We're going to place small companion robots on desks in shared offices, libraries and reception areas. We own them, and our own technicians keep them running. What we need is a desktop robot that balances on two wheeled legs, looks at people, hears them, talks, and shows with lights what it's doing, also to someone sitting beside it. We plan on 5,000 a year.

It shares the desk with a laptop, so with its head turning it has to stay inside a 180 mm square. It may be 290 mm tall at most, standing up and looking up, and weigh no more than 1.1 kg. It should rise by at least 45 mm from its crouch without wandering over the desk, drive at 0.5 m/s and get over the edge of a 4 mm mat. To meet the eyes of a seated person, the head needs to turn 40° to each side and look 18° up. Reckon with 8 W on average and two hours on a charge. The desks have USB-C chargers, 5 V and 2 A. It only works indoors, in the dry.

People will pick it up by the head, poke their fingers into the legs and knock it over, so none of that should hurt them or wreck it. It also has to notice the edge of the desk before it goes over. Our technicians carry hand tools only: battery, head and tyres must be changeable on site without taking the rest apart.

**Design reasoning**

**What the desk and its users ask**

Four cases size the structure. Standing, each wheel carries half of 1 kg, 4.9 N. A hard landing on one wheel at 2 g is 1 × 9.81 × 2 = 20 N. Lifting by the head with a jerk of 3 g is 30 N. For a fall on its back I take 10 g, which makes the 98 g battery push with 10 N.

**A leg that rises without wandering**

The simplest leg is a rigid arm from hip to axle. The hip would have to stand 63 mm above the axle in the crouch and 114 mm when stretched. An arm 114 mm long then moves the axle √(114² − 63²) = 95 mm fore and aft, and the robot can't balance over that. A servo at each hip and each knee would work, but two more at 55 g add 110 g, which uses up the mass limit.

I choose a four-bar leg with one servo at the hip. The thigh is 59 mm between axes, the upper link 67 mm, and the shin 59 mm from knee to axle with a 17 mm tail. Over 45° of hip travel the axle moves 51 mm in height and about 3 mm fore and aft.

**Hip torque**

The hip works hardest in the deepest crouch, where 2° (0.035 rad) moves the axle 3.9 mm, or 0.11 m/rad. Everything but the wheels, 0.8 kg, has to rise, so each leg needs 3.9 N × 0.11 = 0.43 N m. The servo is rated at 0.6 N m and stalls at 1.9. At 310°/s it covers its range in 0.15 s.

In that position a 20 N landing asks for 2.2 N m. The servo is then driven back, and its gears take the blow until the shin stops on the belly, just past the end of the range. Whether they survive that isn't shown; the maker has to state their shock load before release.

A 15 × 21 × 4 ball bearing round a turned aluminium hub takes the leg's radial load close to the thigh. The passive pivots turn on hardened steel pins with a 4.97 mm journal, in flanged plastic bushes. At the knee the landing gives about 85 N. This acts 4.5 mm from the pin's shoulder, so the bending stress is 85 × 4.5 / 12 = 32 MPa.

**Wheels that answer at once**

A geared motor would be smaller, but 1° of backlash lets a 60 mm tyre roll 0.5 mm freely, just where the balance controller works. An outer-rotor motor therefore drives each rim directly. At 300 rpm the robot runs 0.94 m/s.

Climbing a 4 mm edge takes 9.81 N × √(2 × 30 × 4 − 4²) mm = 0.147 N m, or 0.073 N m per wheel. The motor gives 0.13 N m for a second and 0.06 N m for good. A magnet on its shaft faces an angle sensor in the shin.

**A head that can be a handle**

Pan and tilt each have a micro servo of 0.1 N m rated. With the 140 g head's centre 20 mm off the tilt axis, holding it takes 0.14 × 9.81 × 0.02 = 0.027 N m.

Hanging the head on the pan servo's spline would put the lifting load on the servo. Instead, the turntable runs in a 20 × 27 × 4 bearing. Flat screw heads hold its rings, three on the outer and two on the inner, so each inner screw sees 15 N in a straight jerk. Two lugs pass the load on to the frame. The tilt servo's shaft, though, is one of the head's two pivots and takes about half of the jerk, 15 N, which its maker has yet to confirm.

**Shell, frame and skin**

A shell split into front and rear halves would put a seam across the visible sides. Mine is one ABS tube, 86 mm wide, open at both ends. A two-part frame of PA6-GF30 slides in from the side with servos, main board and speaker, and two PC-ABS side panels clamp the shell to it. Frame, thighs, links and shins are glass-filled because they hold the axes. Light rings are PC and tyres TPE.

**Making 5,000 a year**

Each robot has 49 moulded pieces, 245,000 a year. Printing would spare the tools but leave that many surfaces to finish, so they are injection moulded, in 38 shapes.

That asks for walls mostly between 1.6 and 2 mm, 1° of draft, and 0.6° in deep places. Bearing seats are bored and pivot seats reamed after moulding. Pins are cold headed and ground, the hip hubs turned, and the front strip stamped. Servos, wheel motors, bearings, bushes, battery, camera, speaker and microphones are bought.

**Power, and wires through moving legs**

Two 18650 cells hold 7.4 V × 2.6 Ah = 19.2 Wh, which lasts 2.4 h at 8 W. The charger has to raise the 5 V from USB-C to the pack's voltage.

No wire runs outside. Each leg's harness loops round the hip inside a collar, runs through the closed thigh and crosses the knee close to its axis, since the knee turns through 87°. The plug openings are 8.4 × 4.8 mm, so that a harness can be replaced with its plugs on.

**Seeing the edge**

Two distance sensors in the chin look 33° forward of straight down. In the crouch they meet the desk about 85 mm ahead of the axle. Braking from 0.5 m/s at 3 m/s² takes 0.5² / (2 × 3) = 0.042 m, which leaves about half of that for reaction and for leaning back. Nothing looks behind.

**Assembly and service**

The chassis is built in the open and slid into the shell. Side panels, collars and legs follow, then the head from above, the battery and the rear cover.

For service the rear cover comes off with two screws. Behind it are the battery, and the two screws and two plugs that free the head. A tyre pulls off over its bead with the wheel in place. Removing a whole wheel is fiddly: the tyre's edge is rolled back and the hub cap's four barbs are pressed in while a rod pushes the cap off.

**Check against the brief**

The changes under fingers, knocks and desk edge aren't in the model below yet. They hold up its release, and so do the loads that the servo makers have yet to confirm and the squeeze still to be measured under fingers.

- Footprint: met on the spot. The head's rear corners swing on an 80 mm radius, so it sweeps 161 mm wide and 152 mm deep. That leaves 28 mm for rolling to and fro as it balances, which is to be tested.
- Height: met, 256 mm stretched with the head 20° up.
- Mass: not shown. The estimate of 1.0 kg leaves 0.1 kg, and the feet and extra sensors below still come on top; all parts have to be added up and a first robot weighed.
- Rise: met, 51 mm.
- Speed: met, 0.94 m/s.
- Mat edge: torque suffices at its short-time peak; balance over the edge is to be tested.
- Head: met, 45° each way and 20° up.
- Running time: met by calculation with a new pack, 2.4 h at 8 W. Two hours take 16 Wh, so the pack must be replaced once it holds less than 83% of its 19.2 Wh.
- USB-C charging: met, within 5 V and 2 A.
- Camera, hearing, speech and lights: all fitted, the lights on the sides too; how well they work is to be tested.
- Lifting by the head: to be tested.
- Fingers: to be tested. The link closes on the thigh as the leg stretches, so beyond 20° the hip is limited to 0.4 N m. Standing needs up to 0.25 N m there. In the crouch the shin closes on the belly, where a finger would be protected only by the servo backing off when it lags 2°. While the body sinks, the controller must therefore hold the hip to its rated 0.6 N m, which still carries the 0.43 N m of the deepest crouch; this limit isn't in the model yet, and the squeeze that is left has to be measured.
- Knocks: missed. There is no caster or brake, so it also falls whenever power fails, and what a fall does to it is still to be tested. The controller lowers it into the crouch before the battery is empty, and there soft feet must catch it front and rear; their clearance, over a mat and for leaning back to brake, has to be worked out.
- Desk edge: forwards to be tested when met squarely; missed at a slant, since the wheels stand 28 mm further out than the sensors. At 60° that leaves 85 − 28 × tan 60° = 37 mm, less than the 42 mm of braking. Backwards missed. The sensors must aim at the desk straight ahead of the wheels, and two more straight behind them, past the shins; their places are still open. Until then the software reverses the robot only along the track it has just driven, and does so before turning away from an edge.
- Service on site: met for battery, head and tyres.
- Indoor use: met. The shells have open slots, so a spilled drink gets in.

Two more weak spots remain. The centre of mass shifts a few millimetres against the axle over the leg's travel, which the calibrated balance point has to take up. The harness at the knee needs a flexing test.

design.py (build123d, millimetres) builds the pieces and their assembly, and ends with product, the parts list, where each made piece names the folder of its shop programs. Its other words: bodies: what moves as one, the first standing still; joins: how the copies of a body hold; joints: a tree, each at 0 in the pose drawn; loops: pins that close a linkage; rolls: how it runs on the floor; cables: drawn only; order: each copy with the way it comes from, and how far; show: about six seconds of the product at work; along: threaded on before the wire is fixed; yearly: how many are made in a year; spec: the ratings, loads, sizes and flows of such a product; drives: what moves each axis; balances: it walks, flies, swims or balances. Part 1 of 3:

FILE: design.py
"""Desktop two-wheel-legged companion robot: two four-bar legs with direct-drive wheels, and a pan-tilt head."""

import functools
import math

from build123d import *


# ---- Axes. Places in side view are (y, z); levels across the robot are distances from its mid-plane ----
AXLE, HIP, UPPER = (2, 30), (-4, 97), (18.5, 120)
KNEE, TAIL = (47, 68), (63.5, 71)  # they keep the axle about plumb under the centre of mass; the knee lies behind the thigh
HIP_RANGE = (-2, 43)  # positive stretches the leg; just past its ends the shin stops on the belly, and the upper link on the thigh
PAN_Y, TILT_Z = 8, 168
PAN, TILT = -25, 17.5
PAN_LIMIT, TILT_DOWN, TILT_UP = 45, 10, 20

# ---- Mouldings and fastenings ----
WALL, THIN = 2, 1.8
DRAFT, DEEP_DRAFT = 1, 0.6
LEAN = math.tan(math.radians(DEEP_DRAFT))
PRESS, PLAY = 0.06, 0.2  # on the diameter
BOSS_D, PILOT_D, CLEAR_D = 4.2, 1.6, 2.3  # for 2 mm thread-forming screws
LONG_BOSS_D, LONG_PILOT_D, LONG_CLEAR_D = 4.6, 1.75, 2.5  # for 2.2 mm ones
WELL_D, WELL_BOSS_D = 5, 7.6
CABLE_SLOT_W, CABLE_EDGE, PLUG_WAY, PLUG_WAY_R = 3.6, 0.5, (8.4, 4.8), 0.5  # every opening of a leg passes a JST PH 3-way plug
BOARD_T, THIN_BOARD_T = 1.6, 1

# ---- Body shell ----
BODY_X, FRONT, REAR, BELLY, TOP = 43, -54, 54, 57, 141
BODY = [(FRONT, 69.5), (-35, BELLY), (35, BELLY), (REAR, 69.5), (REAR, 123), (45, 137.3), (33, TOP), (-30, TOP), (FRONT, 126.5)]
BODY_R = 1.8
GRILLE_Z, GRILLE_BOX, GRILLE_SLOTS, GRILLE_PITCH, GRILLE_SLOT_W, GRILLE_SLANT = 104.5, (58.4, 16.2), 16, 4.3, 2.2, 57
STRIP_Z, STRIP_BOX, STRIP_R, STRIP_T = 77.2, (77, 10.2), 1.5, 0.3
SOUND_RECESS = (6.4, 0.7)  # behind the strip's holes
MIC_X, SOUND_HOLE_D, DOT_D, DOT_PITCH, DOT_ROWS = 16.3, 3, 0.5, (1.3, 0.8), (3, 4, 5, 4, 3)
SENSORS, SENSOR_BOX, SENSOR_R, SENSOR_T = [(33.5, -0.5), (-33.5, -0.5)], (7.5, 6), 1.5, 1  # on the chin's slope
SERVICE_AT, SERVICE_BOX, SERVICE_HOLE, SERVICE_SEAT = (0, 2.5), (16, 10), (13.6, 7.6), 1.3
SERVICE_BEAD = 0.4
NECK_HOLE_D = 52  # under the top insert
HATCH_Z, HATCH_BOX, HATCH_LAP, HATCH_SEAT = 96.3, (73, 45.4), 2.2, 1
HATCH_SCREWS = [(-32, 108), (32, 108)]
HATCH_HOOK_X, HATCH_HOOK_Y, HATCH_HOOK_GRIP = (19, 29), (50.15, 51.55), 1.8  # under the rear cover's lower edge

# ---- Side panels, their lights and the collars ----
PANEL_FACE, PANEL_INSET, PANEL_NOTCH, COLLAR_SEAT = 45.5, 1.2, 44.2, 44.3
PANEL_NOTCHES = [[(-32, 144), (-15, 134), (22.5, 134), (33, 144)], [(-57, 76), (-41.5, 92.5), (-41.5, 106.5), (-57, 123)], [(-33, 54), (34.5, 54), (19, 65.5), (-18, 65.5)]]
BARS_AT, BAR_PITCH, BAR_W = (-33.5, 99.3), 3.75, 1.4
BARS = [(21.5, 6.5), (21, 13), (20.5, 18.5), (19.5, 21.5), (18.5, 15), (17.5, 7)]  # height above the middle, length
DIFFUSER_T, SIDE_BOARD_X, SIDE_BOARD_BOX, SIDE_BOARD_AT, SIDE_BOARD_PITCH = 1.2, 37.6, (12, 54), (-36, 99.3), 13
HIP_COLLAR_D, HIP_COLLAR_TOP, UPPER_COLLAR_D, UPPER_COLLAR_TOP = 35.4, 54.7, 25.6, 54
COLLAR_WALL, COLLAR_CONE, COLLAR_SEAM = 1.5, (2.3, 3.7), (0.25, 48.2)
HOOK_W, HOOK_T, HOOK_BARB, HOOK_TIP, HOOK_TURN = 4, 0.9, 0.55, BODY_X - 0.3, 135  # two under each collar
PANEL_SCREWS = [(HIP[0] - 14.2, HIP[1]), (HIP[0] + 14.2, HIP[1]), (UPPER[0], UPPER[1] - 8), (UPPER[0], UPPER[1] + 8)]  # under the collars
HIP_CABLE = (HIP[0], HIP[1] + 14.2)

# ---- Frame and what it carries ----
FRAME_IN, FRAME_OUT, FRAME_FRONT = 38.5, 40.5, -28.5
FRAME = [(FRAME_FRONT, 60), (33.5, 60), (50, 71), (50, 122.3), (42.4, 134.5), (32.5, 138), (FRAME_FRONT, 138)]
CHASSIS_SHIFT = 1.3  # the chassis slides in so far to the rear, where the speaker's gasket is clear of the shell, and is then pushed forward
TIES, TIE_SEAT, TIE_SPIGOT = [(-24, 65.5), (22, 64.5), (41, 125), (-24, 132.5)], 3, (4.2, 1.5)
BULKHEAD_Z, BULKHEAD_WINDOW, CRADLE_NOTCH = (77.4, 125.5), (25, 107.5), (5, 33)
LEG_WINDOW_X, LEG_WINDOW_Y, LEG_WINDOW_Z = 23, -22, (90, 113.4)  # a finger reaches the leg's sockets through it
BATTERY_BOX, BATTERY_AT = (68, 37, 19), (0, 31.5, 84.5)  # two 18650 cells
PAD_BOX, PAD_R, PAD_T = (56, 14), 2, 3
HATCH_POST_Y = 49
MOTION_Y, MOTION_Z, MOTION_BOX = -32, 95.5, (68, 59)
MOTION_SCREWS = [(x, z) for z in (81, 120.5) for x in (-29.5, 29.5)]
BAFFLE_FACE, BAFFLE_T, BAFFLE_Z, BAFFLE_BOX = 49.7, 1.6, 98.2, (74, 53.2)
BAFFLE_SEAT = BOARD_T - MOTION_Y + 2.3
SPEAKER_Z, SPEAKER_D, SPEAKER_H = 103, 28, 5
MIC_D, MIC_H = 6, 2.7
GASKET_T, GASKET_Z, GASKET_BOX, GASKET_WINDOW, GASKET_R = 3, 95.5, (72, 46), (65, 24), 3
NECK_BOARD_Y, NECK_BOARD_Z, NECK_BOARD_BOX, NECK_BOARD_SCREW = 20.5, 116, (35, 23), (13.5, 108)
FLOOR_BOARD_BOX, POST_L, POST_H = (12, 10), 7, 4.4
CHARGE_Y, CHARGE_Z, CHARGE_BOX, CHARGE_SCREW_X = 43.5, 108, (52, 20), 22
USB_AT, SWITCH_AT = (-12.5, 5), (12.5, 4)
USB_BOX, USB_H = (8.94, 3.26), 10.5  # USB Type-C receptacle
SWITCH_BODY, SWITCH_CAP, SWITCH_TRAVEL, SWITCH_DISH_D = (5.8, 5.8, 7), (4.8, 11.5), 2, 12
SWITCH_PINS, SWITCH_PIN_HOLE = [(x, y) for y in (-2.25, 2.25) for x in (-2, 0, 2)], 0.9

# ---- Hip drive ----
SERVO_BOX, SERVO_NOSE, SERVO_BACK, SERVO_FACE, SERVO_TOP = (24.7, 45.2), 10.1, 1, 34, 35.5
SERVO_HOLES = [(u, v) for v in (-12, -31.5) for u in (-10.25, 10.25)]
SERVO_SOCKET = (-23.5, 6.5)
SERVO_SPLINE, SERVO_SPLINE_TOP = (5.9, 25), 38.3  # 25-tooth servo spline
HORN_D, HORN_BACK, HORN_FACE, HORN_PCD, HORN_PILOT = 20, 37.5, 39.5, 14, (9, 0.8)
HIP_BEARING, HIP_BEARING_X = (15, 21, 4), 45  # 6702
HIP_BOSS_D = 24.2
HUB_JOURNAL_D, DOWEL, DOWEL_HOLE = HIP_BEARING[0] + 0.01, (2, 6), 4.2
HUB_FLANGE_X, HUB_SHOULDER_D, HUB_BORE, HUB_END, HUB_PCD, HUB_RECESS = 44, 17, 6, 55.3, 10.5, (9.05, 1)

# ---- Pivots: a headed pin is pressed into one piece, the other turns on it in two flanged bushes, and a screw in the pin's end holds it on ----
BUSH_BORE, BUSH_D, BUSH_L, BUSH_FLANGE_D, BUSH_FLANGE_T = 5, 6, 2.4, 10, 0.5
LONG_PIN, SHORT_PIN = (6.4, 7.8), (4, 4)  # the length of its seat, and of the hub that it carries
PIN_HEAD_D, PIN_HEAD_H, PIN_D, JOURNAL_D, END_PLAY = 8, 1, BUSH_D + 0.05, BUSH_BORE - 0.03, 0.1
PIN_THREAD, PIN_TAP_L, PIN_LEAD = (3, 0.5), 5, 0.3
HUB_GAP, PIVOT_BOSS_D = 2 * END_PLAY + BUSH_FLANGE_T, 10.4  # from a seat's face to the hub: the pin's shoulder, play and a flange
UPPER_SEAT, KNEE_SEAT, TAIL_SEAT = 47.7, 53.9, 51.5

# ---- Thigh ----
THIGH = [(HIP, 16.5), ((51.5, 66.5), 8.2), ((14, 82), 22)]
THIGH_PLATE, THIGH_SEAM, THIGH_FACE, THIGH_BEVEL = 60.3, 62.3, 66.3, 2
DRUM_R, DRUM_BULGE, DRUM_KNEE_R = 15.5, 3.1, 5.7  # the bulge takes the end of the harness's slot
DRUM_WAISTS = [((47, -14.7), -6), ((47, 18), -12)]  # along and across the thigh; the upper one clears the link's tail
KNEE_CABLE_R, KNEE_CABLE_AT, KNEE_SWING = 6.9, 131, (2, 83)  # where the harness crosses from shin to thigh, and the ends of the thigh's slot from there
DRUM_WALL, DRUM_FLOOR, HUB_PAD = 1.8, 57.1, 57.8
TEARDROP, SEAM_W = [(HIP, 12.9), ((1.5, 87.3), 4), ((19.8, 95), 4)], 0.5
THIGH_SLOTS, THIGH_SLOT_W = [((7.5, 80.3), (17, 86.6)), ((10.5, 78.9), (16.8, 83)), ((13.9, 77.8), (16.4, 79.5))], 1.7
THIGH_RING_D, THIGH_RING_W, THIGH_RING_LIP = 22.4, 1.1, 17.6
THIGH_SCREWS_ON, THIGH_CABLE_ON, THIGH_CABLE_TURN = [(29, 4.8), (41, 2.4)], (2.9, -10.5), 8.5  # along and across the thigh; the port lies along the drum's wall
LIP_GAP = ((53, -8), (18, 8))  # in the thigh's lip, over the bulge
CLIP_ON, CLIP_L, CLIP_GAP, CLIP_T = (24.5, -1.5), 3, 3, 1.2  # two ribs that grip the harness
RING_BOARD_D, RING_BOARD_BORE, RING_TAB, RING_HOLES, RING_BOARD_X = 25.8, 16, (21.5, 17.4), [(17.5, -5.8), (17.5, 5.8)], 60.3

# ---- Upper link ----
LINK = [(UPPER, 10.8), ((32.5, 88), -13.5), (TAIL, 5.6), ((33, 109), 14)]
LUG, LUG_HOLE_D = [((58.5, 80.5), 4.8), ((65.5, 86.5), 4.6)], 2.4
LINK_BACK, LINK_FACE, LINK_BEVEL, LINK_WALL = 54.6, 59.3, 1.3, 1.6
LINK_RIBS = [((32.8, 103.7), (43, 117.2)), ((46.2, 93.8), (54.6, 96.1))]  # from wall to wall
LINK_CAP_D, LINK_CAP_T, LINK_CAP_BORE, LINK_CAP_SKIRT = 15.4, 1.2, 10.4, 1.1
TAIL_HOUSING_D, TAIL_CAP_D = 14.4, 12

# ---- Shin ----
KNEE_HOUSING, KNEE_PORT = ((44.4, 69.5), 9.2), (7.2, 150)  # carries the harness round the knee, behind the thigh; its port's radius and angle from the knee
SHIN = [(AXLE, 16.5), ((24, 39), 15.5), ((56, 56.5), 6.5), (TAIL, 6.5), KNEE_HOUSING, ((31.5, 56.3), -4), ((11.5, 42), 10.3)]
SHIN_IN, SHIN_SEAM, SHIN_ARM, SHIN_TAIL, SHIN_BEVEL = 24, 27.5, 35.5, 46.5, 2.2
SHIN_FACE, SHIN_FLAP_T, SHIN_FLAP_Y = TAIL_SEAT, 1.1, (37.3, 45)
SHIN_STEP, STEP_DRAFT, WHEEL_ROOM_D = ((36, 53), (66, 62)), 3, 70  # the tail clears the body above this line
STEP_LEAD = 3  # the step begins so far before the line's first point, in the hollow of the shin's upper edge
SHIN_SCREWS = [(-7.5, 30), (28.5, 32.5), (41, 47), (10, 45.5)]
SHIN_GROOVE, SHIN_GROOVE_DEPTH = ((40.2, 52), (40.6, 64)), 0.7
PHASE_SOCKET = (13.6, 0)  # from the axle
ENCODER_X, ENCODER_HOLES = 28, [(0, -10.5), (0, 10.5)]
ENCODER = [(-4.5, -13), (3.5, -13), (11.5, -5), (11.5, 5), (3.5, 13), (-4.5, 13)]

# ---- Wheel ----
MOTOR_D, MOTOR_BASE_D, MOTOR_BASE_T, MOTOR_FACE, MOTOR_SHAFT_D = 33, 35, 4, 58.5, 5
MOTOR_BASE_PCD, MOTOR_ROTOR_PCD, MOTOR_PILOT_D, MOTOR_SLOTS, MOTOR_POLES = 19, 16, 9, 12, 14
MAGNET_D, MAGNET_T, MAGNET_X, MAGNET_CUP = 6, 2.5, 31.5, (7.4, 1.5)
DRIVE_PEG, DRIVE_PEG_PCD = (2.5, 2), 24  # two pegs of the rim in holes of the rotor
TYRE_D, TYRE_X, TYRE_CROWN, TYRE_RIBS, TYRE_TWIST, TYRE_GROOVE = 60, (47, 76), 0.7, 60, 22, (1.2, 0.5)
TYRE_STRETCH = 0.022  # onto the rim
RIM_R, RIM_BORE_R, RIM_X, RIM_BEAD, RIM_RIBS = 27.2, 25.55, (46.5, 76.4), 0.6, 12
CAP_R, CAP_EDGE, CAP_TOP, CAP_T, CAP_CATCH, CAP_FOOT, CAP_BARB = 25.5, 76.6, 77.4, 1.3, 73.9, 72.4, 0.4
CAP_BARB_W, CATCH_WINDOW_X, CATCH_ROOM = 5, (15.4, 21.2), 0.2  # four barbs catch in windows under the tyre
PUSH_HOLE_D, PUSH_HOLE_PCD = 3, 42  # a rod pushes the hub cap off through them
CAP_DOTS_AT, CAP_DOTS, CAP_DOT_PITCH, CAP_DOT_D = (-12.5, 9.8), 6, 1.6, 1
CAP_MARK_R, CAP_MARK_H, CAP_RINGS = 4, 0.2, (1.4, 2.7)

# ---- Neck; places are measured from the pan axis ----
INSERT_R, INSERT_TOP, INSERT_FLOOR, INSERT_UNDER, INSERT_REAR = 32.5, 142.2, 140.5, 138.8, 27.5
EAR_AT, EAR_R = (28.7, -24), 3.5
TURNTABLE_R, TURNTABLE_Z = 24.1, (140.9, 142.2)
PAN_BEARING, PAN_BEARING_Z, PAN_CUP_D, PAN_CUP_Z, PAN_CUP_FLOOR = (20, 27, 4), 135.7, 30.6, 132.8, 134.4  # 6704
KEEPER_HEAD, OUTER_KEEPER_R, INNER_KEEPER_R = (6, 0.8), 15.6, 7.6  # screws whose flat heads lap the bearing's rings
PAN_SERVO_Z, PEG_R, PEG_D, PEG_TURN, PEG_SLOT_W = 123.7, 18.5, 3, 22, 6.2
NECK_WAY, NECK_WAY_BOX = (0, 17.7), (10, 5)  # passes a JST GH 6-way plug
NECK_LUG_X, NECK_LUG_Z, NECK_LUG_W, NECK_LUG_T = 21.6, 116, 6, 2.8  # two lugs hang into the body, where a driver reaches them through the rear hatch
NECK_W, NECK_L, NECK_Y, NECK_TOP = 22.6, 43, 2.5, TILT_Z + 6
NECK_DECK, NECK_SCREWS = 149, [(0, -11), (0, 11)]
MICRO_BOX, MICRO_NOSE, MICRO_DOWN, MICRO_UP, MICRO_COLLAR, MICRO_TOP = (22.8, 12.2), 6.1, 15.9, 6.8, (11.6, 10.8), 13.8
MICRO_EARS, MICRO_EAR_T, MICRO_HOLES, MICRO_SPLINE, MICRO_GEAR = 32.3, 2.5, (-19.2, 8.6), (4.8, 21), (5.6, -6.6)  # 21-tooth servo spline
SPLINE_GRIP, SEAT_GRIP = 2.6, 2.8  # the lengths that have no draft

# ---- Head; places are measured from the middle of the tilt axis ----
HEAD_FLOOR, HEAD_SPLIT, HEAD_TOP = -10.5, 5, 28.5
HEAD_FLOOR_X, HEAD_X, HEAD_TOP_X = 53, 58, 38
HEAD_Y, HEAD_L, HEAD_R = 6.2, 99, 1.3
HEAD_SCREWS = [(x, y) for y in (-27, 8.5, 44) for x in (-44, 44)]
NAPE, NAPE_SLOPE = (54, 10), 20  # the relief under the rear edge, which clears the body at full pan and tilt
HEAD_SCREW_Z, HEAD_SPIGOT, NECK_SLOT = 2.2, 0.8, (-22.3, 30.7)
VENT_AT, VENT_BOX, VENTS, VENT_PITCH, VENT_W, VENT_SLANT = (33, 16.3), (31.8, 13.8), 7, 6.85, 2.7, 42
MASK_FACE, MASK_BACK, MASK_FLANGE, MASK_INSET = 44.2, 41, 39.4, 1.5  # distances in front of the tilt axis
NOTCH_TOP_X, NOTCH_FOOT_X = 9.5, 25
BROW_X, BROW_Z, BROW_T, MASK_HOOK_X, MASK_RIB_X = 28, 24, 1.4, (16.5, 22.5), 40  # a rib under the roof, which two hooks of the mask clasp, and ribs on the floor
EYE_X, EYE_Z, EYE_D, EYE_RING_W, EYE_DEPTH = 31.2, 9.2, 26.5, 1.3, 2.6
EYE_BOARD_Y, EYE_BOARD_TURN = 36, 200
CAMERA_Z, RECESS, RECESS_FLOOR = 16, [(-9.6, 9.8), (9.6, 9.8), (13.6, 22), (-13.6, 22)], 40.7
CAMERA_WINDOW_D, CAMERA_WINDOW_T, LENS_D = 7.5, 0.5, 5
CAMERA_Y, CAMERA_SCREW_X = 34, 9
TILT_SERVO_X = NECK_W / 2 - SPLINE_GRIP + MICRO_TOP
BRACKET_Z, BRACKET = (7, 9), [(-13, -29), (13, -29), (24, -22), (24, 32), (-24, 32), (-24, -22)]
BRACKET_SCREWS = [(-10, -25), (10, -25), (-19, 27.5), (19, 27.5)]
BRAIN_Z, BRAIN_Y, BRAIN_BOX = 16, 4, (52, 50)
BRAIN_SCREWS = [(x, y) for y in (-13, 19) for x in (-20.5, 20.5)]

# ---- Sockets on the circuit boards, from each board's origin ----
MOTION_PLUGS = {"power": (-16, 24), "neck": (13, 25), "hip": (17, -22), "motor": (29.3, 10.5), "leg": (30.3, 1),  # on its back; hip, motor and leg on both sides
                "side light": (30.3, -6), "floor": (30.3, -23.6), "microphone": (8.4, -25.8), "speaker": (0, -25.8)}  # those at its side edges open outward
NECK_PLUGS = {"link": (-12.5, 2.8), "head": (0, -0.6), "pan": (0, -7)}  # the link on its back
BRAIN_PLUGS = {"neck": (-19, -1), "tilt": (20.6, 2), "eye": (14, -21), "camera": (0, -20.4)}
CHARGE_PLUGS = {"battery": (-12, -4.8), "power": (12, -4.8)}
RING_PLUG, ENCODER_PLUG, FLOOR_PLUG = (17.8, 0), (7.7, 0), (-2.2, 0)

CHIN = Plane(origin=(0, (BODY[0][0] + BODY[1][0]) / 2, (BODY[0][1] + BODY[1][1]) / 2), x_dir=(1, 0, 0), z_dir=(0, BODY[1][1] - BODY[0][1], BODY[0][0] - BODY[1][0]))
BACK = Plane(origin=(0, 0, 0), x_dir=(-1, 0, 0), z_dir=(0, 1, 0))
THIGH_ANGLE = math.degrees(math.atan2(KNEE[1] - HIP[1], KNEE[0] - HIP[0]))


# ======== Outlines and features ========

def moved(origin, points, turn=0):
    """Points that are given about an origin, and turned about it."""
    c, s = math.cos(math.radians(turn)), math.sin(math.radians(turn))
    return [(origin[0] + c * u - s * v, origin[1] + s * u + c * v) for u, v in points]


def bolt_circle(centre, d, turn=45):
    return moved(centre, [(d / 2, 0), (0, d / 2), (-d / 2, 0), (0, -d / 2)], turn)


def inset_points(points, inset):
    """The corners of an anticlockwise polygon whose sides have moved inward."""
    out = []
    for a, b, c in zip([points[-1], *points], points, [*points[1:], points[0]]):
        n, m = (Vector(p[1] - q[1], q[0] - p[0]).normalized() for p, q in ((a, b), (b, c)))
        shift = (n + m) * (inset / (1 + n.dot(m)))
        out.append((b[0] + shift.X, b[1] + shift.Y))
    return out


def rounded(points, r=0, inset=0):
    with BuildSketch() as outline:
        Polygon(*inset_points(points, inset), align=None)
        if r:
            fillet(outline.vertices(), r)
    return outline.sketch


def corners(centre, box):
    return moved(centre, [(a * box[0] / 2, b * box[1] / 2) for a, b in ((-1, -1), (1, -1), (1, 1), (-1, 1))])


def plate(centre, box, r=0, inset=0):
    return rounded(corners(centre, box), r, inset)


def span(u, v, r=0):
    return rounded([(u[0], v[0]), (u[1], v[0]), (u[1], v[1]), (u[0], v[1])], r)


def discs(d, *centres):
    with BuildSketch() as outline:
        with Locations(*(centres or [(0, 0)])):
            Circle(d / 2)
    return outline.sketch


def slots(width, *ends):
    with BuildSketch() as outline:
        for a, b in ends:
            with Locations(((a[0] + b[0]) / 2, (a[1] + b[1]) / 2)):
                SlotCenterToCenter(math.dist(a, b), width, rotation=math.degrees(math.atan2(b[1] - a[1], b[0] - a[0])))
    return outline.sketch


def arc_slot(centre, r, start, end, width):
    with BuildSketch() as outline:
        with BuildLine(mode=Mode.PRIVATE) as way:
            CenterArc(centre, r, start, end - start)
        SlotArc(way.edge(), width)
    return outline.sketch


def polar(centre, r, angle):
    return moved(centre, [(r, 0)], angle)[0]


def belt(circles, inset=0):
    """The outline that runs anticlockwise round (centre, radius) circles; a negative radius is a hollow bend."""
    circles = [(Vector(*c), r - inset) for c, r in circles]
    normals = []
    for (a, ra), (b, rb) in zip(circles, [*circles[1:], circles[0]]):
        normals.append((b - a).normalized().rotate(Axis.Z, -math.degrees(math.acos((ra - rb) / (b - a).length))))
    with BuildSketch() as outline:
        with BuildLine():
            for k, (c, r) in enumerate(circles):
                d, s = circles[(k + 1) % len(circles)]
                TangentArc(c + normals[k - 1] * r, c + normals[k] * r, tangent=normals[k - 1].rotate(Axis.Z, 90))
                Line(c + normals[k] * r, d + normals[k] * s)
        make_face()
    return outline.sketch


def louvres(centre, box, count, pitch, slant):
    """The ends of slanted slots that fill a box."""
    run, ends = 1 / math.tan(math.radians(slant)), []
    for k in range(count):
        u = (k - (count - 1) / 2) * pitch
        low, high = max(-box[1] / 2, (-box[0] / 2 - u) / run), min(box[1] / 2, (box[0] / 2 - u) / run)
        ends.append(moved(centre, [(u + v * run, v) for v in (low, high)]))
    return ends


def splined(d, teeth, grow=0):
    return rounded([moved((0, 0), [((d + grow) / 2 - 0.25 * (k % 2), 0)], 180 * k / teeth)[0] for k in range(2 * teeth)])


def pad(outline, start, end, draft=DRAFT, on=Plane.XY, mode=Mode.ADD):
    """Extrudes an outline from one level to another; it narrows by the draft on its way."""
    return extrude(on.offset(start) * outline, amount=abs(end - start), dir=on.z_dir * math.copysign(1, end - start), taper=draft, mode=mode)


def pocket(outline, start, end, draft=DRAFT, on=Plane.XY):
    return pad(outline, start, end, draft, on, Mode.SUBTRACT)


def holes(d, centres, start, end, on=Plane.XY):
    return pocket(discs(d, *centres), start, end, 0, on)


def pilots(d, centres, mouth, floor):
    """Cored holes for thread-forming screws."""
    return pocket(discs(d + 0.08, *centres), mouth, floor, DEEP_DRAFT)


def plug_way(centre, turn, more=0):
    """The outline of an opening that a phase plug passes, corners and all. more: the growth of its width and length."""
    return rounded(moved(centre, corners((0, 0), PLUG_WAY), turn), PLUG_WAY_R + more / 2, -more / 2)


def cable_port(outline, inner, outer):
    """An opening for a harness, bevelled at the inner face, where the cores bend over it. outline: a function of the width's growth."""
    pocket(outline(0), inner, outer, 0)
    loft([Plane.XY.offset(inner) * outline(2 * CABLE_EDGE), Plane.XY.offset(inner + math.copysign(2 * CABLE_EDGE, outer - inner)) * outline(0)], ruled=True, mode=Mode.SUBTRACT)


def turned(profile, mode=Mode.ADD):
    """Revolves a profile of (radius, level) about Z."""
    with BuildSketch(Plane.XZ) as section:
        Polygon(*profile, align=None)
    return revolve(section.sketch, Axis.Z, mode=mode)


def rim_at(part, level, axis=Axis.Z):
    """The outer edges of the largest flat face at a level."""
    return part.faces().filter_by_position(axis, level - 0.001, level + 0.001).sort_by(SortBy.AREA)[-1].outer_wire().edges()


def other_hand(piece):
    with BuildPart() as mirrored:
        add(piece)
        mirror(about=Plane.YZ, mode=Mode.REPLACE)
    return mirrored.part


THIGH_SCREWS, THIGH_CABLE = moved(HIP, THIGH_SCREWS_ON, THIGH_ANGLE), moved(HIP, [THIGH_CABLE_ON], THIGH_ANGLE)[0]
KNEE_SLOT = [KNEE_CABLE_AT + swing for swing in KNEE_SWING]
WAISTS = [(*moved(HIP, [at], THIGH_ANGLE), r) for at, r in DRUM_WAISTS]
DRUM = [(HIP, DRUM_R), WAISTS[0], (polar(KNEE, KNEE_CABLE_R, KNEE_SLOT[1]), DRUM_BULGE), (KNEE, DRUM_KNEE_R), WAISTS[1]]
THIGH_POSTS, HUB_SCREWS = moved(HIP, RING_HOLES, THIGH_ANGLE), bolt_circle(HIP, HUB_PCD, THIGH_ANGLE + 45)
HUB_HOLES = [(bolt_circle((0, 0), HORN_PCD, 0), HORN_FACE, 1, 4.3), (bolt_circle((0, 0), HUB_PCD), HUB_END, -1, 5.5)]  # centres, face, way, depth
DOWEL_HOLES, DOWELS = bolt_circle((0, 0), HUB_PCD, 0)[::2], bolt_circle(HIP, HUB_PCD, THIGH_ANGLE)[::2]
SERVO_SCREWS, ENCODER_SCREWS = moved(HIP, SERVO_HOLES), moved(AXLE, ENCODER_HOLES)
SIDE_BOARD_HOLES = [(0, -SIDE_BOARD_PITCH / 2), (0, SIDE_BOARD_PITCH / 2)]
SIDE_BOARD_SCREWS = moved(SIDE_BOARD_AT, SIDE_BOARD_HOLES)
NECK_LUG_FACE = NECK_LUG_T / 2 - (INSERT_UNDER - NECK_LUG_Z) * LEAN  # half a lug's thickness at its screw
NECK_TIES, NECK_BOARD_SCREWS = [(s * NECK_LUG_X, NECK_LUG_Z) for s in (1, -1)], [(s * NECK_BOARD_SCREW[0], NECK_BOARD_SCREW[1]) for s in (1, -1)]
REAR_POSTS = [(*HATCH_SCREWS[1], HATCH_POST_Y, LONG_PILOT_D), (*NECK_TIES[0], PAN_Y - NECK_LUG_FACE, LONG_PILOT_D), (*NECK_BOARD_SCREW, NECK_BOARD_Y, PILOT_D)]  # of the frame: x, z, rear face, hole
OUTER_KEEPERS, INNER_KEEPERS = bolt_circle((0, 0), 2 * OUTER_KEEPER_R, 180)[:3], bolt_circle((0, 0), 2 * INNER_KEEPER_R, 0)[::2]
DRIVE_PEGS = bolt_circle((0, 0), DRIVE_PEG_PCD, 0)[::2]
EYES = [(EYE_X, EYE_Z), (-EYE_X, EYE_Z)]
EYE_SCREWS = [(s * u, v) for s in (1, -1) for u, v in moved(EYES[0], RING_HOLES, EYE_BOARD_TURN)]
CAMERA_SCREWS = [(-CAMERA_SCREW_X, CAMERA_Z), (CAMERA_SCREW_X, CAMERA_Z)]
CHARGE_SCREWS = [(-CHARGE_SCREW_X, CHARGE_Z), (CHARGE_SCREW_X, CHARGE_Z)]
MICS = [(MIC_X, STRIP_Z), (-MIC_X, STRIP_Z)]
STRIP_DOTS = [(x + (k - (n - 1) / 2) * DOT_PITCH[0], (row - len(DOT_ROWS) // 2) * DOT_PITCH[1]) for x, _ in MICS for row, n in enumerate(DOT_ROWS) for k in range(n)]
BUSH_GRIP = BUSH_L - BUSH_FLANGE_T


# ======== Body ========

def chin_pocket(at, box, r, inset, depth):
    """A pocket in the chin; its rear wall stands upright, so that the belly's slide draws out"""
    floor = corners(at, box)
    run = depth * math.tan(math.radians(CHIN.z_dir.get_angle(Vector(0, 0, -1)) + DRAFT))
    mouth = moved((0, -run), floor[:2]) + floor[2:]
    return loft([CHIN.offset(-depth) * rounded(floor, r, inset), CHIN * rounded(mouth, r, inset)], ruled=True, mode=Mode.SUBTRACT)


def make_body_shell():
    with BuildPart() as shell:
        pad(rounded(BODY, BODY_R), -BODY_X, BODY_X, 0, Plane.YZ)
        fillet(rim_at(shell, BODY_X, Axis.X) + rim_at(shell, -BODY_X, Axis.X), 0.8)
        for end in (BODY_X, -BODY_X):
            pocket(rounded(BODY, 1, WALL), end, 0, DEEP_DRAFT, Plane.YZ)
        # Front: grille, seat of the strip, sound holes of the microphones
        pocket(slots(GRILLE_SLOT_W, *louvres((0, GRILLE_Z), GRILLE_BOX, GRILLE_SLOTS, GRILLE_PITCH, GRILLE_SLANT)), -FRONT, -FRONT - 3, 0, Plane.XZ)
        pocket(plate((0, STRIP_Z), STRIP_BOX, STRIP_R + 0.2, -0.2), -FRONT, -FRONT - STRIP_T, 0, Plane.XZ)
        holes(SOUND_RECESS[0], MICS, -FRONT, -FRONT - SOUND_RECESS[1], Plane.XZ)
        holes(SOUND_HOLE_D, MICS, -FRONT, -FRONT - 3, Plane.XZ)
        # Chin: floor sensors and service opening
        for at in SENSORS:
            chin_pocket(at, SENSOR_BOX, SENSOR_R + 0.2, -0.2, SENSOR_T)
            chin_pocket(at, SENSOR_BOX, 0.5, 1.15, WALL + 0.2)
        chin_pocket(SERVICE_AT, SERVICE_BOX, 1.2, -0.2, SERVICE_SEAT)
        chin_pocket(SERVICE_AT, SERVICE_HOLE, 1.2, 0, WALL + 0.47)
        # Top and rear openings
        holes(NECK_HOLE_D, [(0, PAN_Y)], TOP, TOP - 3.2)
        pocket(plate((0, HATCH_Z), HATCH_BOX, 4.1, -HATCH_LAP - 0.2), REAR, REAR - HATCH_SEAT, 0, BACK)
        pocket(plate((0, HATCH_Z), HATCH_BOX, 2), REAR, REAR - 2.8, 0, BACK)
    return shell.part


def make_front_strip():
    with BuildPart() as strip:
        pad(plate((0, 0), STRIP_BOX, STRIP_R), 0, STRIP_T, 0)
        holes(DOT_D, STRIP_DOTS, 0, STRIP_T)
    return strip.part


def make_sensor_window():
    with BuildPart() as window:
        pad(plate((0, 0), SENSOR_BOX, SENSOR_R), 0, SENSOR_T, 0)
    return window.part


def make_service_cover():
    with BuildPart() as cover:
        pad(plate((0, 0), SERVICE_BOX, 1), 0, SERVICE_SEAT - 0.1)
        # A soft skirt, whose bead springs out behind the shell's wall
        pad(plate((0, 0), SERVICE_HOLE, 1.2), 0, -1.2, 0)
        pad(plate((0, 0), SERVICE_HOLE, 1.2 + SERVICE_BEAD, -SERVICE_BEAD), -1.2, -2.6, 25)
        pocket(plate((0, 0), SERVICE_HOLE, 0.4, 1.2), -2.6, 0)
    return cover.part


def make_rear_cover():
    face, seat, inner, dish = REAR + 0.3, REAR - HATCH_SEAT, REAR - WALL, CHARGE_Y + SWITCH_CAP[1] - SWITCH_TRAVEL - 0.5
    with BuildPart() as cover:
        pad(plate((0, HATCH_Z), HATCH_BOX, 3.9, -HATCH_LAP), seat, face)
        pad(plate((0, HATCH_Z), HATCH_BOX, 1.8, 0.25), seat, inner)
        pad(discs(WELL_BOSS_D, *HATCH_SCREWS), inner, HATCH_POST_Y)
        pocket(discs(WELL_D, *HATCH_SCREWS), face, inner)
        holes(LONG_CLEAR_D, HATCH_SCREWS, inner, HATCH_POST_Y)
        # Hooks behind the shell's wall take the battery's push off the lower edge
        edge = HATCH_Z - HATCH_BOX[1] / 2
        for xs in (sorted(s * x for x in HATCH_HOOK_X) for s in (1, -1)):
            pad(span(xs, (edge + 0.27, edge + 2.1)), inner, HATCH_HOOK_Y[1], 0)
            pad(span(xs, (edge - HATCH_HOOK_GRIP, edge + 2.1)), *HATCH_HOOK_Y[::-1])
        pad(discs(BOSS_D + 0.2, *CHARGE_SCREWS), inner, CHARGE_Y)
        pilots(PILOT_D, CHARGE_SCREWS, CHARGE_Y, inner)
        usb, switch = moved((0, CHARGE_Z), [USB_AT, SWITCH_AT])
        pocket(plate(usb, USB_BOX, 1.8, -0.3), face, inner, 0)
        # A finger's dish, in which the switch's cap has its whole travel
        pad(discs(SWITCH_DISH_D + 1, switch), inner, dish - 1.5, 30)
        pocket(discs(SWITCH_DISH_D, switch), face, dish, 30)
        holes(SWITCH_CAP[0] + 0.6, [switch], dish, dish - 1.5)
    return cover.part


def bar_ends():
    return [[((k - (len(BARS) - 1) / 2) * BAR_PITCH, s * rise + e * (length - BAR_W) / 2) for e in (-1, 1)] for s in (1, -1) for k, (rise, length) in enumerate(BARS)]


def hook_outline(r, thick, width):
    """Two opposite lengths of a ring."""
    with BuildSketch() as outline:
        Circle(r)
        Circle(r - thick, mode=Mode.SUBTRACT)
        Rectangle(3 * r, width, mode=Mode.INTERSECT)
    return outline.sketch


@functools.cache
def make_side_panel_left():
    with BuildPart() as panel:
        pad(rounded(BODY, 1.2, PANEL_INSET), BODY_X, PANEL_FACE, 3)
        chamfer(rim_at(panel, PANEL_FACE), 0.5)
        for notch in PANEL_NOTCHES:
            pocket(rounded(notch, 2.5), PANEL_FACE, BODY_X, 35)
        # The floor of the notches, and the lip that enters the shell
        pad(rounded(BODY, 1, WALL + 0.25), BODY_X, PANEL_NOTCH, 10)
        pad(rounded(BODY, 1, WALL + 0.25), BODY_X, BODY_X - 2, 2)
        pocket(rounded(BODY, 1, WALL + 1.5), BODY_X - 2, BODY_X, 2)
        # Seats of the collars, with the frame's bosses, the screws and the leg's cable under them
        for at, d in ((HIP, HIP_COLLAR_D), (UPPER, UPPER_COLLAR_D)):
            holes(d + 2 * PLAY, [at], PANEL_FACE, COLLAR_SEAT)
            pocket(Pos(*at) * Rot(0, 0, HOOK_TURN) * hook_outline(d / 2 + PLAY, HOOK_T + 4 * PLAY, HOOK_W + 3 * PLAY), COLLAR_SEAT, BODY_X, 0)
        holes(HIP_BOSS_D + 2 * PLAY, [HIP], PANEL_FACE, BODY_X)
        holes(PIVOT_BOSS_D + 3 * PLAY, [UPPER], PANEL_FACE, BODY_X)
        pocket(slots(CABLE_SLOT_W, (HIP, HIP_CABLE)), PANEL_FACE, BODY_X, 0)
        holes(CLEAR_D, PANEL_SCREWS, PANEL_FACE, BODY_X)
        # Light bars, and the bosses of their board
        pocket(slots(BAR_W, *[moved(BARS_AT, ends) for ends in bar_ends()]), PANEL_FACE, BODY_X, 0)
        pad(discs(BOSS_D, *SIDE_BOARD_SCREWS), BODY_X, SIDE_BOARD_X + THIN_BOARD_T)
        pilots(PILOT_D, SIDE_BOARD_SCREWS, SIDE_BOARD_X + THIN_BOARD_T, PANEL_NOTCH)
    return panel.part


def make_side_panel_right():
    return other_hand(make_side_panel_left())


def make_side_diffuser():
    sleeves = moved((-BARS_AT[0], -BARS_AT[1]), SIDE_BOARD_SCREWS)
    with BuildPart() as diffuser:
        pad(rounded([(-11.5, -26), (-2, -32), (11.5, -32), (11.5, 32), (-2, 32), (-11.5, 26)], 2), BODY_X, BODY_X - DIFFUSER_T)
        pad(slots(BAR_W - 0.25, *bar_ends()), BODY_X, PANEL_FACE - 0.1)
        pad(discs(BOSS_D + 2.6, *sleeves), BODY_X - DIFFUSER_T, SIDE_BOARD_X + THIN_BOARD_T)
        pocket(discs(BOSS_D + PLAY, *sleeves), BODY_X, SIDE_BOARD_X)
    return diffuser.part


def collar(d, top):
    """A ring that stands in a seat of the side panel. Its two hooks catch behind the panel on ramps, which let go when it is pulled."""
    r, (inward, high), (step, seam) = d / 2, COLLAR_CONE, COLLAR_SEAM
    with BuildPart() as ring:
        turned([(r - HOOK_T, PANEL_FACE), (r - HOOK_T, HOOK_TIP - 1.5), (r - 0.2, HOOK_TIP - 1.5), (r + HOOK_BARB, HOOK_TIP - 0.2), (r + HOOK_BARB, HOOK_TIP), (r, BODY_X + 0.1), (r, PANEL_FACE)])
        Box(2 * d, HOOK_W, 3 * top, mode=Mode.INTERSECT)
        turned([(r - 0.3, COLLAR_SEAT), (r, COLLAR_SEAT + 0.3), (r, PANEL_FACE), (r - 0.05, seam), (r - 0.05 - step, seam), (r - 0.1 - step, top - high), (r - inward, top),
                (r - inward - COLLAR_WALL, top), (r - inward - COLLAR_WALL + 0.02, top - 0.6), (r - COLLAR_WALL - 0.1, top - high - 0.4), (r - COLLAR_WALL, COLLAR_SEAT)])
    return ring.part


def make_hip_collar():
    return collar(HIP_COLLAR_D, HIP_COLLAR_TOP)


def make_upper_collar():
    return collar(UPPER_COLLAR_D, UPPER_COLLAR_TOP)


def cradle_outline():
    y, z = BATTERY_AT[1] - BATTERY_BOX[1] / 2 - 0.1, (BATTERY_AT[2] - BATTERY_BOX[2] / 2, BATTERY_AT[2] + BATTERY_BOX[2] / 2 + 0.3)
    end = HATCH_POST_Y
    return rounded([(y - WALL, z[0] - WALL), (end, z[0] - WALL), (end, z[0]), (y, z[0]), (y, z[1]), (end, z[1]), (end, z[1] + WALL), (y - WALL, z[1] + WALL)], 0.6)

@functools.cache
def frame_half():
    seat_end = HIP_BEARING_X + HIP_BEARING[2]
    with BuildPart() as frame:
        pad(rounded(FRAME, 2), FRAME_IN, FRAME_OUT)
        # Bulkhead with the motion board's bosses
        pad(span((FRAME_FRONT, FRAME_FRONT + 2.2), BULKHEAD_Z), FRAME_IN, 0, DEEP_DRAFT)
        pocket(span((FRAME_FRONT - 1, FRAME_FRONT + 3), (BULKHEAD_WINDOW[1], BULKHEAD_Z[1] + 1)), 0, BULKHEAD_WINDOW[0])
        board = [(z, x) for x, z in MOTION_SCREWS if x > 0]
        forward = Plane(origin=(0, 0, 0), x_dir=(0, 1, 0), z_dir=(1, 0, 0))
        pad(discs(LONG_BOSS_D + 0.2, *board), FRAME_FRONT + 1, MOTION_Y, on=forward)
        holes(LONG_PILOT_D, board, MOTION_Y, FRAME_FRONT + 3, forward)
        # Window at the leg's sockets, and the open slot in which its harness is laid from there to the hip
        pocket(span((FRAME_FRONT - 3, LEG_WINDOW_Y), LEG_WINDOW_Z, 1.5), FRAME_OUT, LEG_WINDOW_X, 0)
        pocket(slots(2 * (LEG_WINDOW_Z[1] - HIP_CABLE[1]), ((FRAME_FRONT, HIP_CABLE[1]), HIP_CABLE)), FRAME_OUT, FRAME_IN, 0)
        # Battery cradle
        pad(cradle_outline(), FRAME_IN, 0, DEEP_DRAFT)
        pocket(span((CRADLE_NOTCH[1], REAR), (BATTERY_AT[2], CHARGE_Z)), 0, CRADLE_NOTCH[0])
        pad(slots(1.4, *[[(y, BATTERY_AT[2] + e * 6) for e in (-1, 1)] for y in (22, 41)]), FRAME_IN, BATTERY_BOX[0] / 2 + PLAY)
        # Posts for the screws of the rear cover, the top insert and the neck board
        for x, z, face, d in REAR_POSTS:
            rear = face + (FRAME_IN - x) * LEAN
            pad(span((rear - POST_L, rear), (z - POST_H / 2, z + POST_H / 2), 0.5), FRAME_IN, x - 3, DEEP_DRAFT)
            holes(d, [(z, x)], rear, rear - POST_L, forward)
        # Ties to the other half
        pad(discs(WELL_BOSS_D + 0.2, *TIES), FRAME_IN, 0, DEEP_DRAFT)
        # Feet for the hip servo
        pad(discs(7, *SERVO_SCREWS), FRAME_IN, SERVO_FACE)
        pocket(discs(4.4, *SERVO_SCREWS), FRAME_OUT, SERVO_FACE + THIN)
        holes(CLEAR_D, SERVO_SCREWS, FRAME_OUT, SERVO_FACE)
        # Bosses for the side panel, the hip bearing and the upper pivot
        pad(discs(BOSS_D + 0.4, *PANEL_SCREWS), FRAME_OUT, BODY_X)
        pad(discs(HIP_BOSS_D + 0.05, HIP), FRAME_OUT, seat_end + 1, DEEP_DRAFT)
        pad(discs(BOSS_D + 0.4, *PANEL_SCREWS), FRAME_IN, FRAME_IN - 0.8)
        holes(PILOT_D, PANEL_SCREWS, BODY_X, FRAME_IN - 0.8)
        pocket(discs(HIP_BEARING[1] + 0.7, HIP), FRAME_IN, HIP_BEARING_X, 3)
        holes(HIP_BEARING[1] - PRESS, [HIP], HIP_BEARING_X, seat_end)
        holes(HIP_BEARING[1] - 2, [HIP], seat_end, seat_end + 1)
        pad(discs(PIVOT_BOSS_D + 2, UPPER), FRAME_OUT, BODY_X - 0.3)
        pad(discs(PIVOT_BOSS_D + PLAY, UPPER), FRAME_OUT, UPPER_SEAT)
        pocket(discs(PIN_HEAD_D + 0.6, UPPER), FRAME_IN, UPPER_SEAT - LONG_PIN[0])
        holes(BUSH_D, [UPPER], UPPER_SEAT, FRAME_IN)
    return frame.part


def make_frame_left():  # takes the heads of the tie screws
    with BuildPart() as frame:
        add(frame_half())
        pocket(discs(WELL_D + 0.2, *TIES), FRAME_OUT, TIE_SEAT + 0.3, DEEP_DRAFT)
        holes(LONG_CLEAR_D, TIES, FRAME_OUT, 0)
        holes(TIE_SPIGOT[0] + PLAY, TIES, 0, TIE_SPIGOT[1])
    return frame.part


def make_frame_right():  # takes their threads
    with BuildPart() as frame:
        add(frame_half())
        pocket(discs(WELL_D + 0.2, *TIES), FRAME_OUT, 7, DEEP_DRAFT)
        pad(discs(TIE_SPIGOT[0], *TIES), 0, -TIE_SPIGOT[1], 5)
        pilots(LONG_PILOT_D, TIES, -TIE_SPIGOT[1], 7)
    return other_hand(frame.part)


def make_speaker_baffle():
    back, board, speaker = BAFFLE_FACE - BAFFLE_T, BOARD_T - MOTION_Y, (0, SPEAKER_Z)
    with BuildPart() as baffle:
        pad(plate((0, BAFFLE_Z), BAFFLE_BOX, 3), BAFFLE_FACE, back)
        pad(discs(WELL_BOSS_D, *MOTION_SCREWS), back, board)
        pocket(discs(WELL_D + 0.2, *MOTION_SCREWS), BAFFLE_FACE, BAFFLE_SEAT)
        holes(LONG_CLEAR_D, MOTION_SCREWS, BAFFLE_FACE, board)
        pad(discs(SPEAKER_D + 2.8, speaker), back, back - 2.5)
        holes(SPEAKER_D + PLAY, [speaker], back, back - 2.5)
        holes(SPEAKER_D - 4, [speaker], BAFFLE_FACE, back)
        pad(discs(MIC_D + 2.6, *MICS), back, back - 2.5)
        holes(MIC_D + PLAY, MICS, back, back - 2.5)
        holes(SOUND_HOLE_D, MICS, BAFFLE_FACE, back)
    return baffle.part


def make_speaker_gasket():
    with BuildPart() as gasket:
        pad(plate((0, 0), GASKET_BOX, GASKET_R), 0, GASKET_T, 0)
        pocket(plate((0, SPEAKER_Z - GASKET_Z), GASKET_WINDOW, GASKET_R), 0, GASKET_T, 0)
        holes(SOUND_HOLE_D, moved((0, -GASKET_Z), MICS), 0, GASKET_T)
        holes(WELL_D, moved((0, -GASKET_Z), MOTION_SCREWS[:2]), 0, GASKET_T)  # for the driver
    return gasket.part


def make_battery_pad():
    with BuildPart() as foam:
        pad(plate((0, 0), PAD_BOX, PAD_R), 0, PAD_T, 0)
    return foam.part


# ======== Legs ========

def hexagon(across):
    with BuildSketch() as outline:
        RegularPolygon(across / 2, 6, major_radius=False)
    return outline.sketch


def pin_end(pin):
    """How far a pin stands out of its seat."""
    return HUB_GAP + pin[1] + BUSH_FLANGE_T + END_PLAY


def pivot_pin(pin):
    """Its shoulder stands just out of the seat, whose face is at z = 0, so that the ground journal alone sets the end play."""
    head, shank, journal, under, end = PIN_HEAD_D / 2, PIN_D / 2, JOURNAL_D / 2, -pin[0], pin_end(pin)
    with BuildPart() as part:
        turned([(0, under - PIN_HEAD_H), (head - 0.2, under - PIN_HEAD_H), (head, under - PIN_HEAD_H + 0.2), (head, under), (shank, under), (shank, END_PLAY - PIN_LEAD), (shank - 0.1, END_PLAY),
                (journal, END_PLAY), (journal, end - PIN_LEAD), (journal - 0.15, end), (0, end)])
        holes(PIN_THREAD[0], [(0, 0)], end, end - PIN_TAP_L - 1.5 * PIN_THREAD[1])  # M3
    return part.part


def make_long_pivot_pin():
    return pivot_pin(LONG_PIN)


def make_short_pivot_pin():
    return pivot_pin(SHORT_PIN)


def make_hip_hub():
    flange, shoulder, journal, bore = HORN_D / 2, HUB_SHOULDER_D / 2, HUB_JOURNAL_D / 2, HUB_BORE / 2
    pilot, deep = HUB_RECESS[0] / 2, HORN_FACE + HUB_RECESS[1]
    with BuildPart() as hub:
        turned([(pilot, HORN_FACE), (flange - 0.3, HORN_FACE), (flange, HORN_FACE + 0.3), (flange, HUB_FLANGE_X), (shoulder, HUB_FLANGE_X), (shoulder, HIP_BEARING_X),
                (journal, HIP_BEARING_X), (journal, HUB_END - 0.5), (journal - 0.5, HUB_END), (bore, HUB_END), (bore, deep), (pilot, deep)])
        for centres, face, way, depth in HUB_HOLES:
            holes(2, centres, face, face + way * depth)  # M2
        holes(DOWEL[0], DOWEL_HOLES, HUB_END, HUB_END - DOWEL_HOLE)
    return hub.part


@functools.cache
def make_thigh_left():
    lip, socket = THIGH_SEAM + 0.9, HUB_END - 1.5
    with BuildPart() as thigh:
        pad(belt(THIGH), THIGH_SEAM, THIGH_PLATE)
        pad(belt(DRUM), THIGH_SEAM, HUB_END)
        pad(belt(THIGH, THIN + 0.1), THIGH_SEAM, lip)
        pocket(belt(THIGH, THIN + 0.95), lip, THIGH_SEAM)
        pocket(rounded(moved(HIP, corners(*LIP_GAP), THIGH_ANGLE)), lip, THIGH_SEAM, 0)
        pocket(belt(DRUM, DRUM_WALL), THIGH_SEAM, DRUM_FLOOR)
        # Seat on the hub
        pad(discs(HIP_BEARING[0] + 0.6, HIP), DRUM_FLOOR, HUB_PAD)
        pad(discs(HIP_BEARING[0] + 2.6, HIP), HUB_END, socket)
        holes(HIP_BEARING[0] + 0.15, [HIP], socket, HUB_END)
        holes(DOWEL[0] + 0.1, DOWELS, HUB_PAD, HUB_END)
        holes(2.2, HUB_SCREWS, HUB_PAD, HUB_END)
        # The harness comes in beside the hip, is gripped by two ribs, and leaves by a slot round the knee, whose wide part passes its plugs
        cable_port(lambda more: plug_way(THIGH_CABLE, THIGH_ANGLE + THIGH_CABLE_TURN, more / 4), DRUM_FLOOR, socket)
        pocket(arc_slot(KNEE, KNEE_CABLE_R, *KNEE_SLOT, CABLE_SLOT_W + PLAY), THIGH_SEAM, HUB_END, DEEP_DRAFT)
        cable_port(lambda more: plug_way(polar(KNEE, (PIVOT_BOSS_D + PLUG_WAY[0]) / 2 + PLAY, THIGH_ANGLE + 180), THIGH_ANGLE, more), DRUM_FLOOR, HUB_END)
        ribs = [moved(CLIP_ON, [(e * CLIP_L / 2, s * (CLIP_GAP + CLIP_T) / 2) for e in (-1, 1)]) for s in (1, -1)]
        pad(slots(CLIP_T, *[moved(HIP, rib, THIGH_ANGLE) for rib in ribs]), DRUM_FLOOR, RING_BOARD_X)
        # Knee hub with the seats of two bushes
        hub = KNEE_SEAT + HUB_GAP
        pad(discs(PIVOT_BOSS_D, KNEE), HUB_END, hub, 0)
        pad(discs(PIVOT_BOSS_D, KNEE), HUB_END, hub + LONG_PIN[1], DEEP_DRAFT)
        holes(BUSH_D, [KNEE], hub, hub + LONG_PIN[1])
        # Posts of the ring light board and screws of the cover
        pad(discs(BOSS_D, *THIGH_POSTS), DRUM_FLOOR, RING_BOARD_X)
        holes(PILOT_D, THIGH_POSTS, RING_BOARD_X, HUB_END)
        holes(CLEAR_D, THIGH_SCREWS, DRUM_FLOOR, HUB_END)
    return thigh.part


def make_thigh_right():
    return other_hand(make_thigh_left())


@functools.cache
def make_thigh_cover_left():
    ceiling = THIGH_FACE - THIN
    with BuildPart() as cover:
        pad(belt(THIGH), THIGH_SEAM, THIGH_FACE)
        chamfer(rim_at(cover, THIGH_FACE), THIGH_BEVEL)
        pocket(belt(THIGH, THIN), THIGH_SEAM, ceiling)
        chamfer(rim_at(cover, ceiling), 0.9)
        pocket(belt(TEARDROP, -SEAM_W / 2), THIGH_FACE, THIGH_FACE - SEAM_W, 0)
        pad(belt(TEARDROP, SEAM_W / 2), THIGH_FACE - SEAM_W, THIGH_FACE, 0)
        holes(THIGH_RING_D + PLAY, [HIP], THIGH_FACE, ceiling)
        pocket(slots(THIGH_SLOT_W, *THIGH_SLOTS), THIGH_FACE, ceiling, 0)
        pad(discs(BOSS_D + 0.2, *THIGH_SCREWS), ceiling, DRUM_FLOOR)
        pilots(PILOT_D, THIGH_SCREWS, DRUM_FLOOR, ceiling)
    return cover.part


def make_thigh_cover_right():
    return other_hand(make_thigh_cover_left())


def make_thigh_ring():
    r, lip, ceiling = THIGH_RING_D / 2, THIGH_RING_LIP / 2, THIGH_FACE - THIN
    with BuildPart() as ring:
        turned([(lip, ceiling - 1.2), (r + 1.3, ceiling - 1.2), (r + 1.3, ceiling), (r, ceiling), (r - 0.03, THIGH_FACE), (r - THIGH_RING_W + 0.03, THIGH_FACE), (r - THIGH_RING_W, ceiling), (lip, ceiling)])
    return ring.part


def plug_cap(d, thick, skirt_d, skirt_l):
    """A round cap whose back lies on z = 0, with a skirt that centres it in a bore."""
    r, s = d / 2, (skirt_d - PLAY) / 2
    with BuildPart() as cap:
        turned([(0, 0), (s - 1.05, 0), (s - 1, -skirt_l), (s - 0.3, -skirt_l), (s, 0.3 - skirt_l), (s, 0), (r, 0), (r - 0.02, thick - 0.2), (r - 0.2, thick), (0, thick)])
    return cap.part


def make_hip_cap():
    return plug_cap(THIGH_RING_D - 2 * THIGH_RING_W - 2 * PLAY, THIN, THIGH_RING_LIP, 2)


def make_link_cap():
    return plug_cap(LINK_CAP_D, LINK_CAP_T, LINK_CAP_BORE, LINK_CAP_SKIRT)


def make_tail_cap():
    return plug_cap(TAIL_CAP_D, LINK_CAP_T, LINK_CAP_BORE, LINK_CAP_SKIRT)


@functools.cache
def make_upper_link_left():
    ceiling, r = LINK_FACE - THIN, TAIL_HOUSING_D / 2
    with BuildPart() as housing:
        turned([(0, LINK_BACK), (r, LINK_BACK), (r - 0.08, LINK_FACE - 0.3), (r - 0.38, LINK_FACE), (0, LINK_FACE)])
    with BuildPart() as link:
        pad(belt(LINK), LINK_BACK, LINK_FACE)
        chamfer(rim_at(link, LINK_FACE), LINK_BEVEL)
        pad(belt(LUG), LINK_BACK, LINK_FACE - 0.4)
        pocket(belt(LINK, LINK_WALL), LINK_BACK, ceiling)
        holes(LUG_HOLE_D, [LUG[1][0]], LINK_BACK, LINK_FACE)
        pad(slots(1.2, *LINK_RIBS), ceiling, LINK_BACK + 0.5)
        # Round housings at the body and at the shin's tail; under each cap lies a hub with the seats of two bushes
        pad(discs(2 * LINK[0][1] - 2, UPPER), ceiling, LINK_BACK + 0.3)
        add(Pos(*TAIL) * housing.part)
        for at, seat, pin, recess in ((UPPER, UPPER_SEAT, LONG_PIN, LINK_CAP_D + 0.7), (TAIL, TAIL_SEAT, SHORT_PIN, TAIL_CAP_D + 2 * PLAY)):
            pad(discs(PIVOT_BOSS_D, at), ceiling, seat + HUB_GAP, DEEP_DRAFT)
            holes(recess, [at], LINK_FACE, LINK_FACE - LINK_CAP_T)
            holes(LINK_CAP_BORE, [at], LINK_FACE, seat + HUB_GAP + pin[1])
            holes(BUSH_D, [at], LINK_FACE, seat)
    return link.part


def make_upper_link_right():
    return other_hand(make_upper_link_left())


STEP_ANGLE = math.degrees(math.atan2(SHIN_STEP[1][1] - SHIN_STEP[0][1], SHIN_STEP[1][0] - SHIN_STEP[0][0]))


def shin_step(below=0, above=45):
    """The band along the shin's step, from so far below it to so far above."""
    return rounded(moved(SHIN_STEP[0], [(-STEP_LEAD - below, -below), (50, -below), (50, above), (-STEP_LEAD - below, above)], STEP_ANGLE))


def shin_room(wall):
    """The hollow of the shin, inside a wall of that thickness."""
    with BuildPart() as room:
        pad(belt(SHIN, wall), SHIN_SEAM, SHIN_FACE - wall)
        pocket(discs(WHEEL_ROOM_D + 2 * wall, AXLE), SHIN_FACE, SHIN_ARM - wall * WALL / THIN, 5)
    return room.part


@functools.cache
def make_shin_left():
    floor, ceiling, (knee_at, knee_r) = SHIN_ARM - WALL, SHIN_FACE - THIN, KNEE_HOUSING
    hollow = 2 * (knee_r - THIN) - 0.9
    with BuildPart() as shin:
        pad(belt(SHIN), SHIN_SEAM, SHIN_FACE)
        chamfer(rim_at(shin, SHIN_FACE), 0.9)
        pocket(discs(WHEEL_ROOM_D, AXLE), SHIN_FACE, SHIN_ARM, 5)
        add(shin_room(THIN), mode=Mode.SUBTRACT)
        pad(discs(2 * knee_r - 0.9, knee_at), SHIN_FACE - 1, KNEE_SEAT)
        pocket(discs(hollow, knee_at), ceiling, KNEE_SEAT - THIN, 0)
        pocket(shin_step(), SHIN_SEAM, SHIN_TAIL, STEP_DRAFT)
        # The harness's groove, the seats of the pins at knee and tail, and the port under the thigh
        pocket(slots(PLUG_WAY[1], SHIN_GROOVE), ceiling, ceiling + SHIN_GROOVE_DEPTH, 10)
        for at, seat, pin in ((KNEE, KNEE_SEAT, LONG_PIN), (TAIL, TAIL_SEAT, SHORT_PIN)):
            pad(discs(PIVOT_BOSS_D, at), seat, seat - pin[0], DEEP_DRAFT)
            holes(BUSH_D, [at], seat, SHIN_TAIL)
        pocket(plug_way(polar(KNEE, *KNEE_PORT), KNEE_PORT[1] + 90), KNEE_SEAT, SHIN_TAIL, -DEEP_DRAFT)
        # Motor seat and encoder posts
        holes(MOTOR_PILOT_D + 0.15, [AXLE], floor, SHIN_ARM)
        holes(2.7, bolt_circle(AXLE, MOTOR_BASE_PCD), floor, SHIN_ARM)
        pocket(plate(*moved(AXLE, [PHASE_SOCKET]), PLUG_WAY[::-1], 0.5), floor, SHIN_ARM, 0)
        pad(discs(BOSS_D, *ENCODER_SCREWS), floor, ENCODER_X + THIN_BOARD_T)
        pilots(PILOT_D, ENCODER_SCREWS, ENCODER_X + THIN_BOARD_T, SHIN_ARM - 0.9)
        # Bosses of the cover
        for at in SHIN_SCREWS:
            deep = math.dist(at, AXLE) > WHEEL_ROOM_D / 2
            pad(discs(BOSS_D + 0.2, at), ceiling if deep else floor, SHIN_SEAM, DEEP_DRAFT)
            pilots(PILOT_D, [at], SHIN_SEAM, SHIN_SEAM + (10 if deep else 7.1))
    return shin.part


def make_shin_right():
    return other_hand(make_shin_left())


def shin_cover_outline(inset=0):
    with BuildSketch() as outline:
        add(belt(SHIN, inset))
        add(shin_step(inset), mode=Mode.SUBTRACT)
    return outline.sketch


def shin_flap():
    """A wall of the cover that closes the shin under its tail, and its flap over the harness in the knee housing"""
    top = SHIN_TAIL + SHIN_FLAP_T
    with BuildPart() as flap:
        pad(belt(SHIN, THIN + 0.25), SHIN_SEAM, top)
        pad(shin_step(2.8), SHIN_SEAM, top, STEP_DRAFT + 1.5, mode=Mode.INTERSECT)
        pocket(shin_step(), SHIN_SEAM, SHIN_TAIL, STEP_DRAFT)
        pocket(span((0, SHIN_FLAP_Y[0]), (0, SHIN_STEP[0][1] + 3)), top, SHIN_SEAM, DEEP_DRAFT)
        pocket(span((SHIN_FLAP_Y[1], REAR + 30), (0, TOP)), top, SHIN_TAIL - PLAY, 0)
        holes(PIVOT_BOSS_D + 2 * PLAY, [KNEE], top, SHIN_TAIL)
    return flap.part
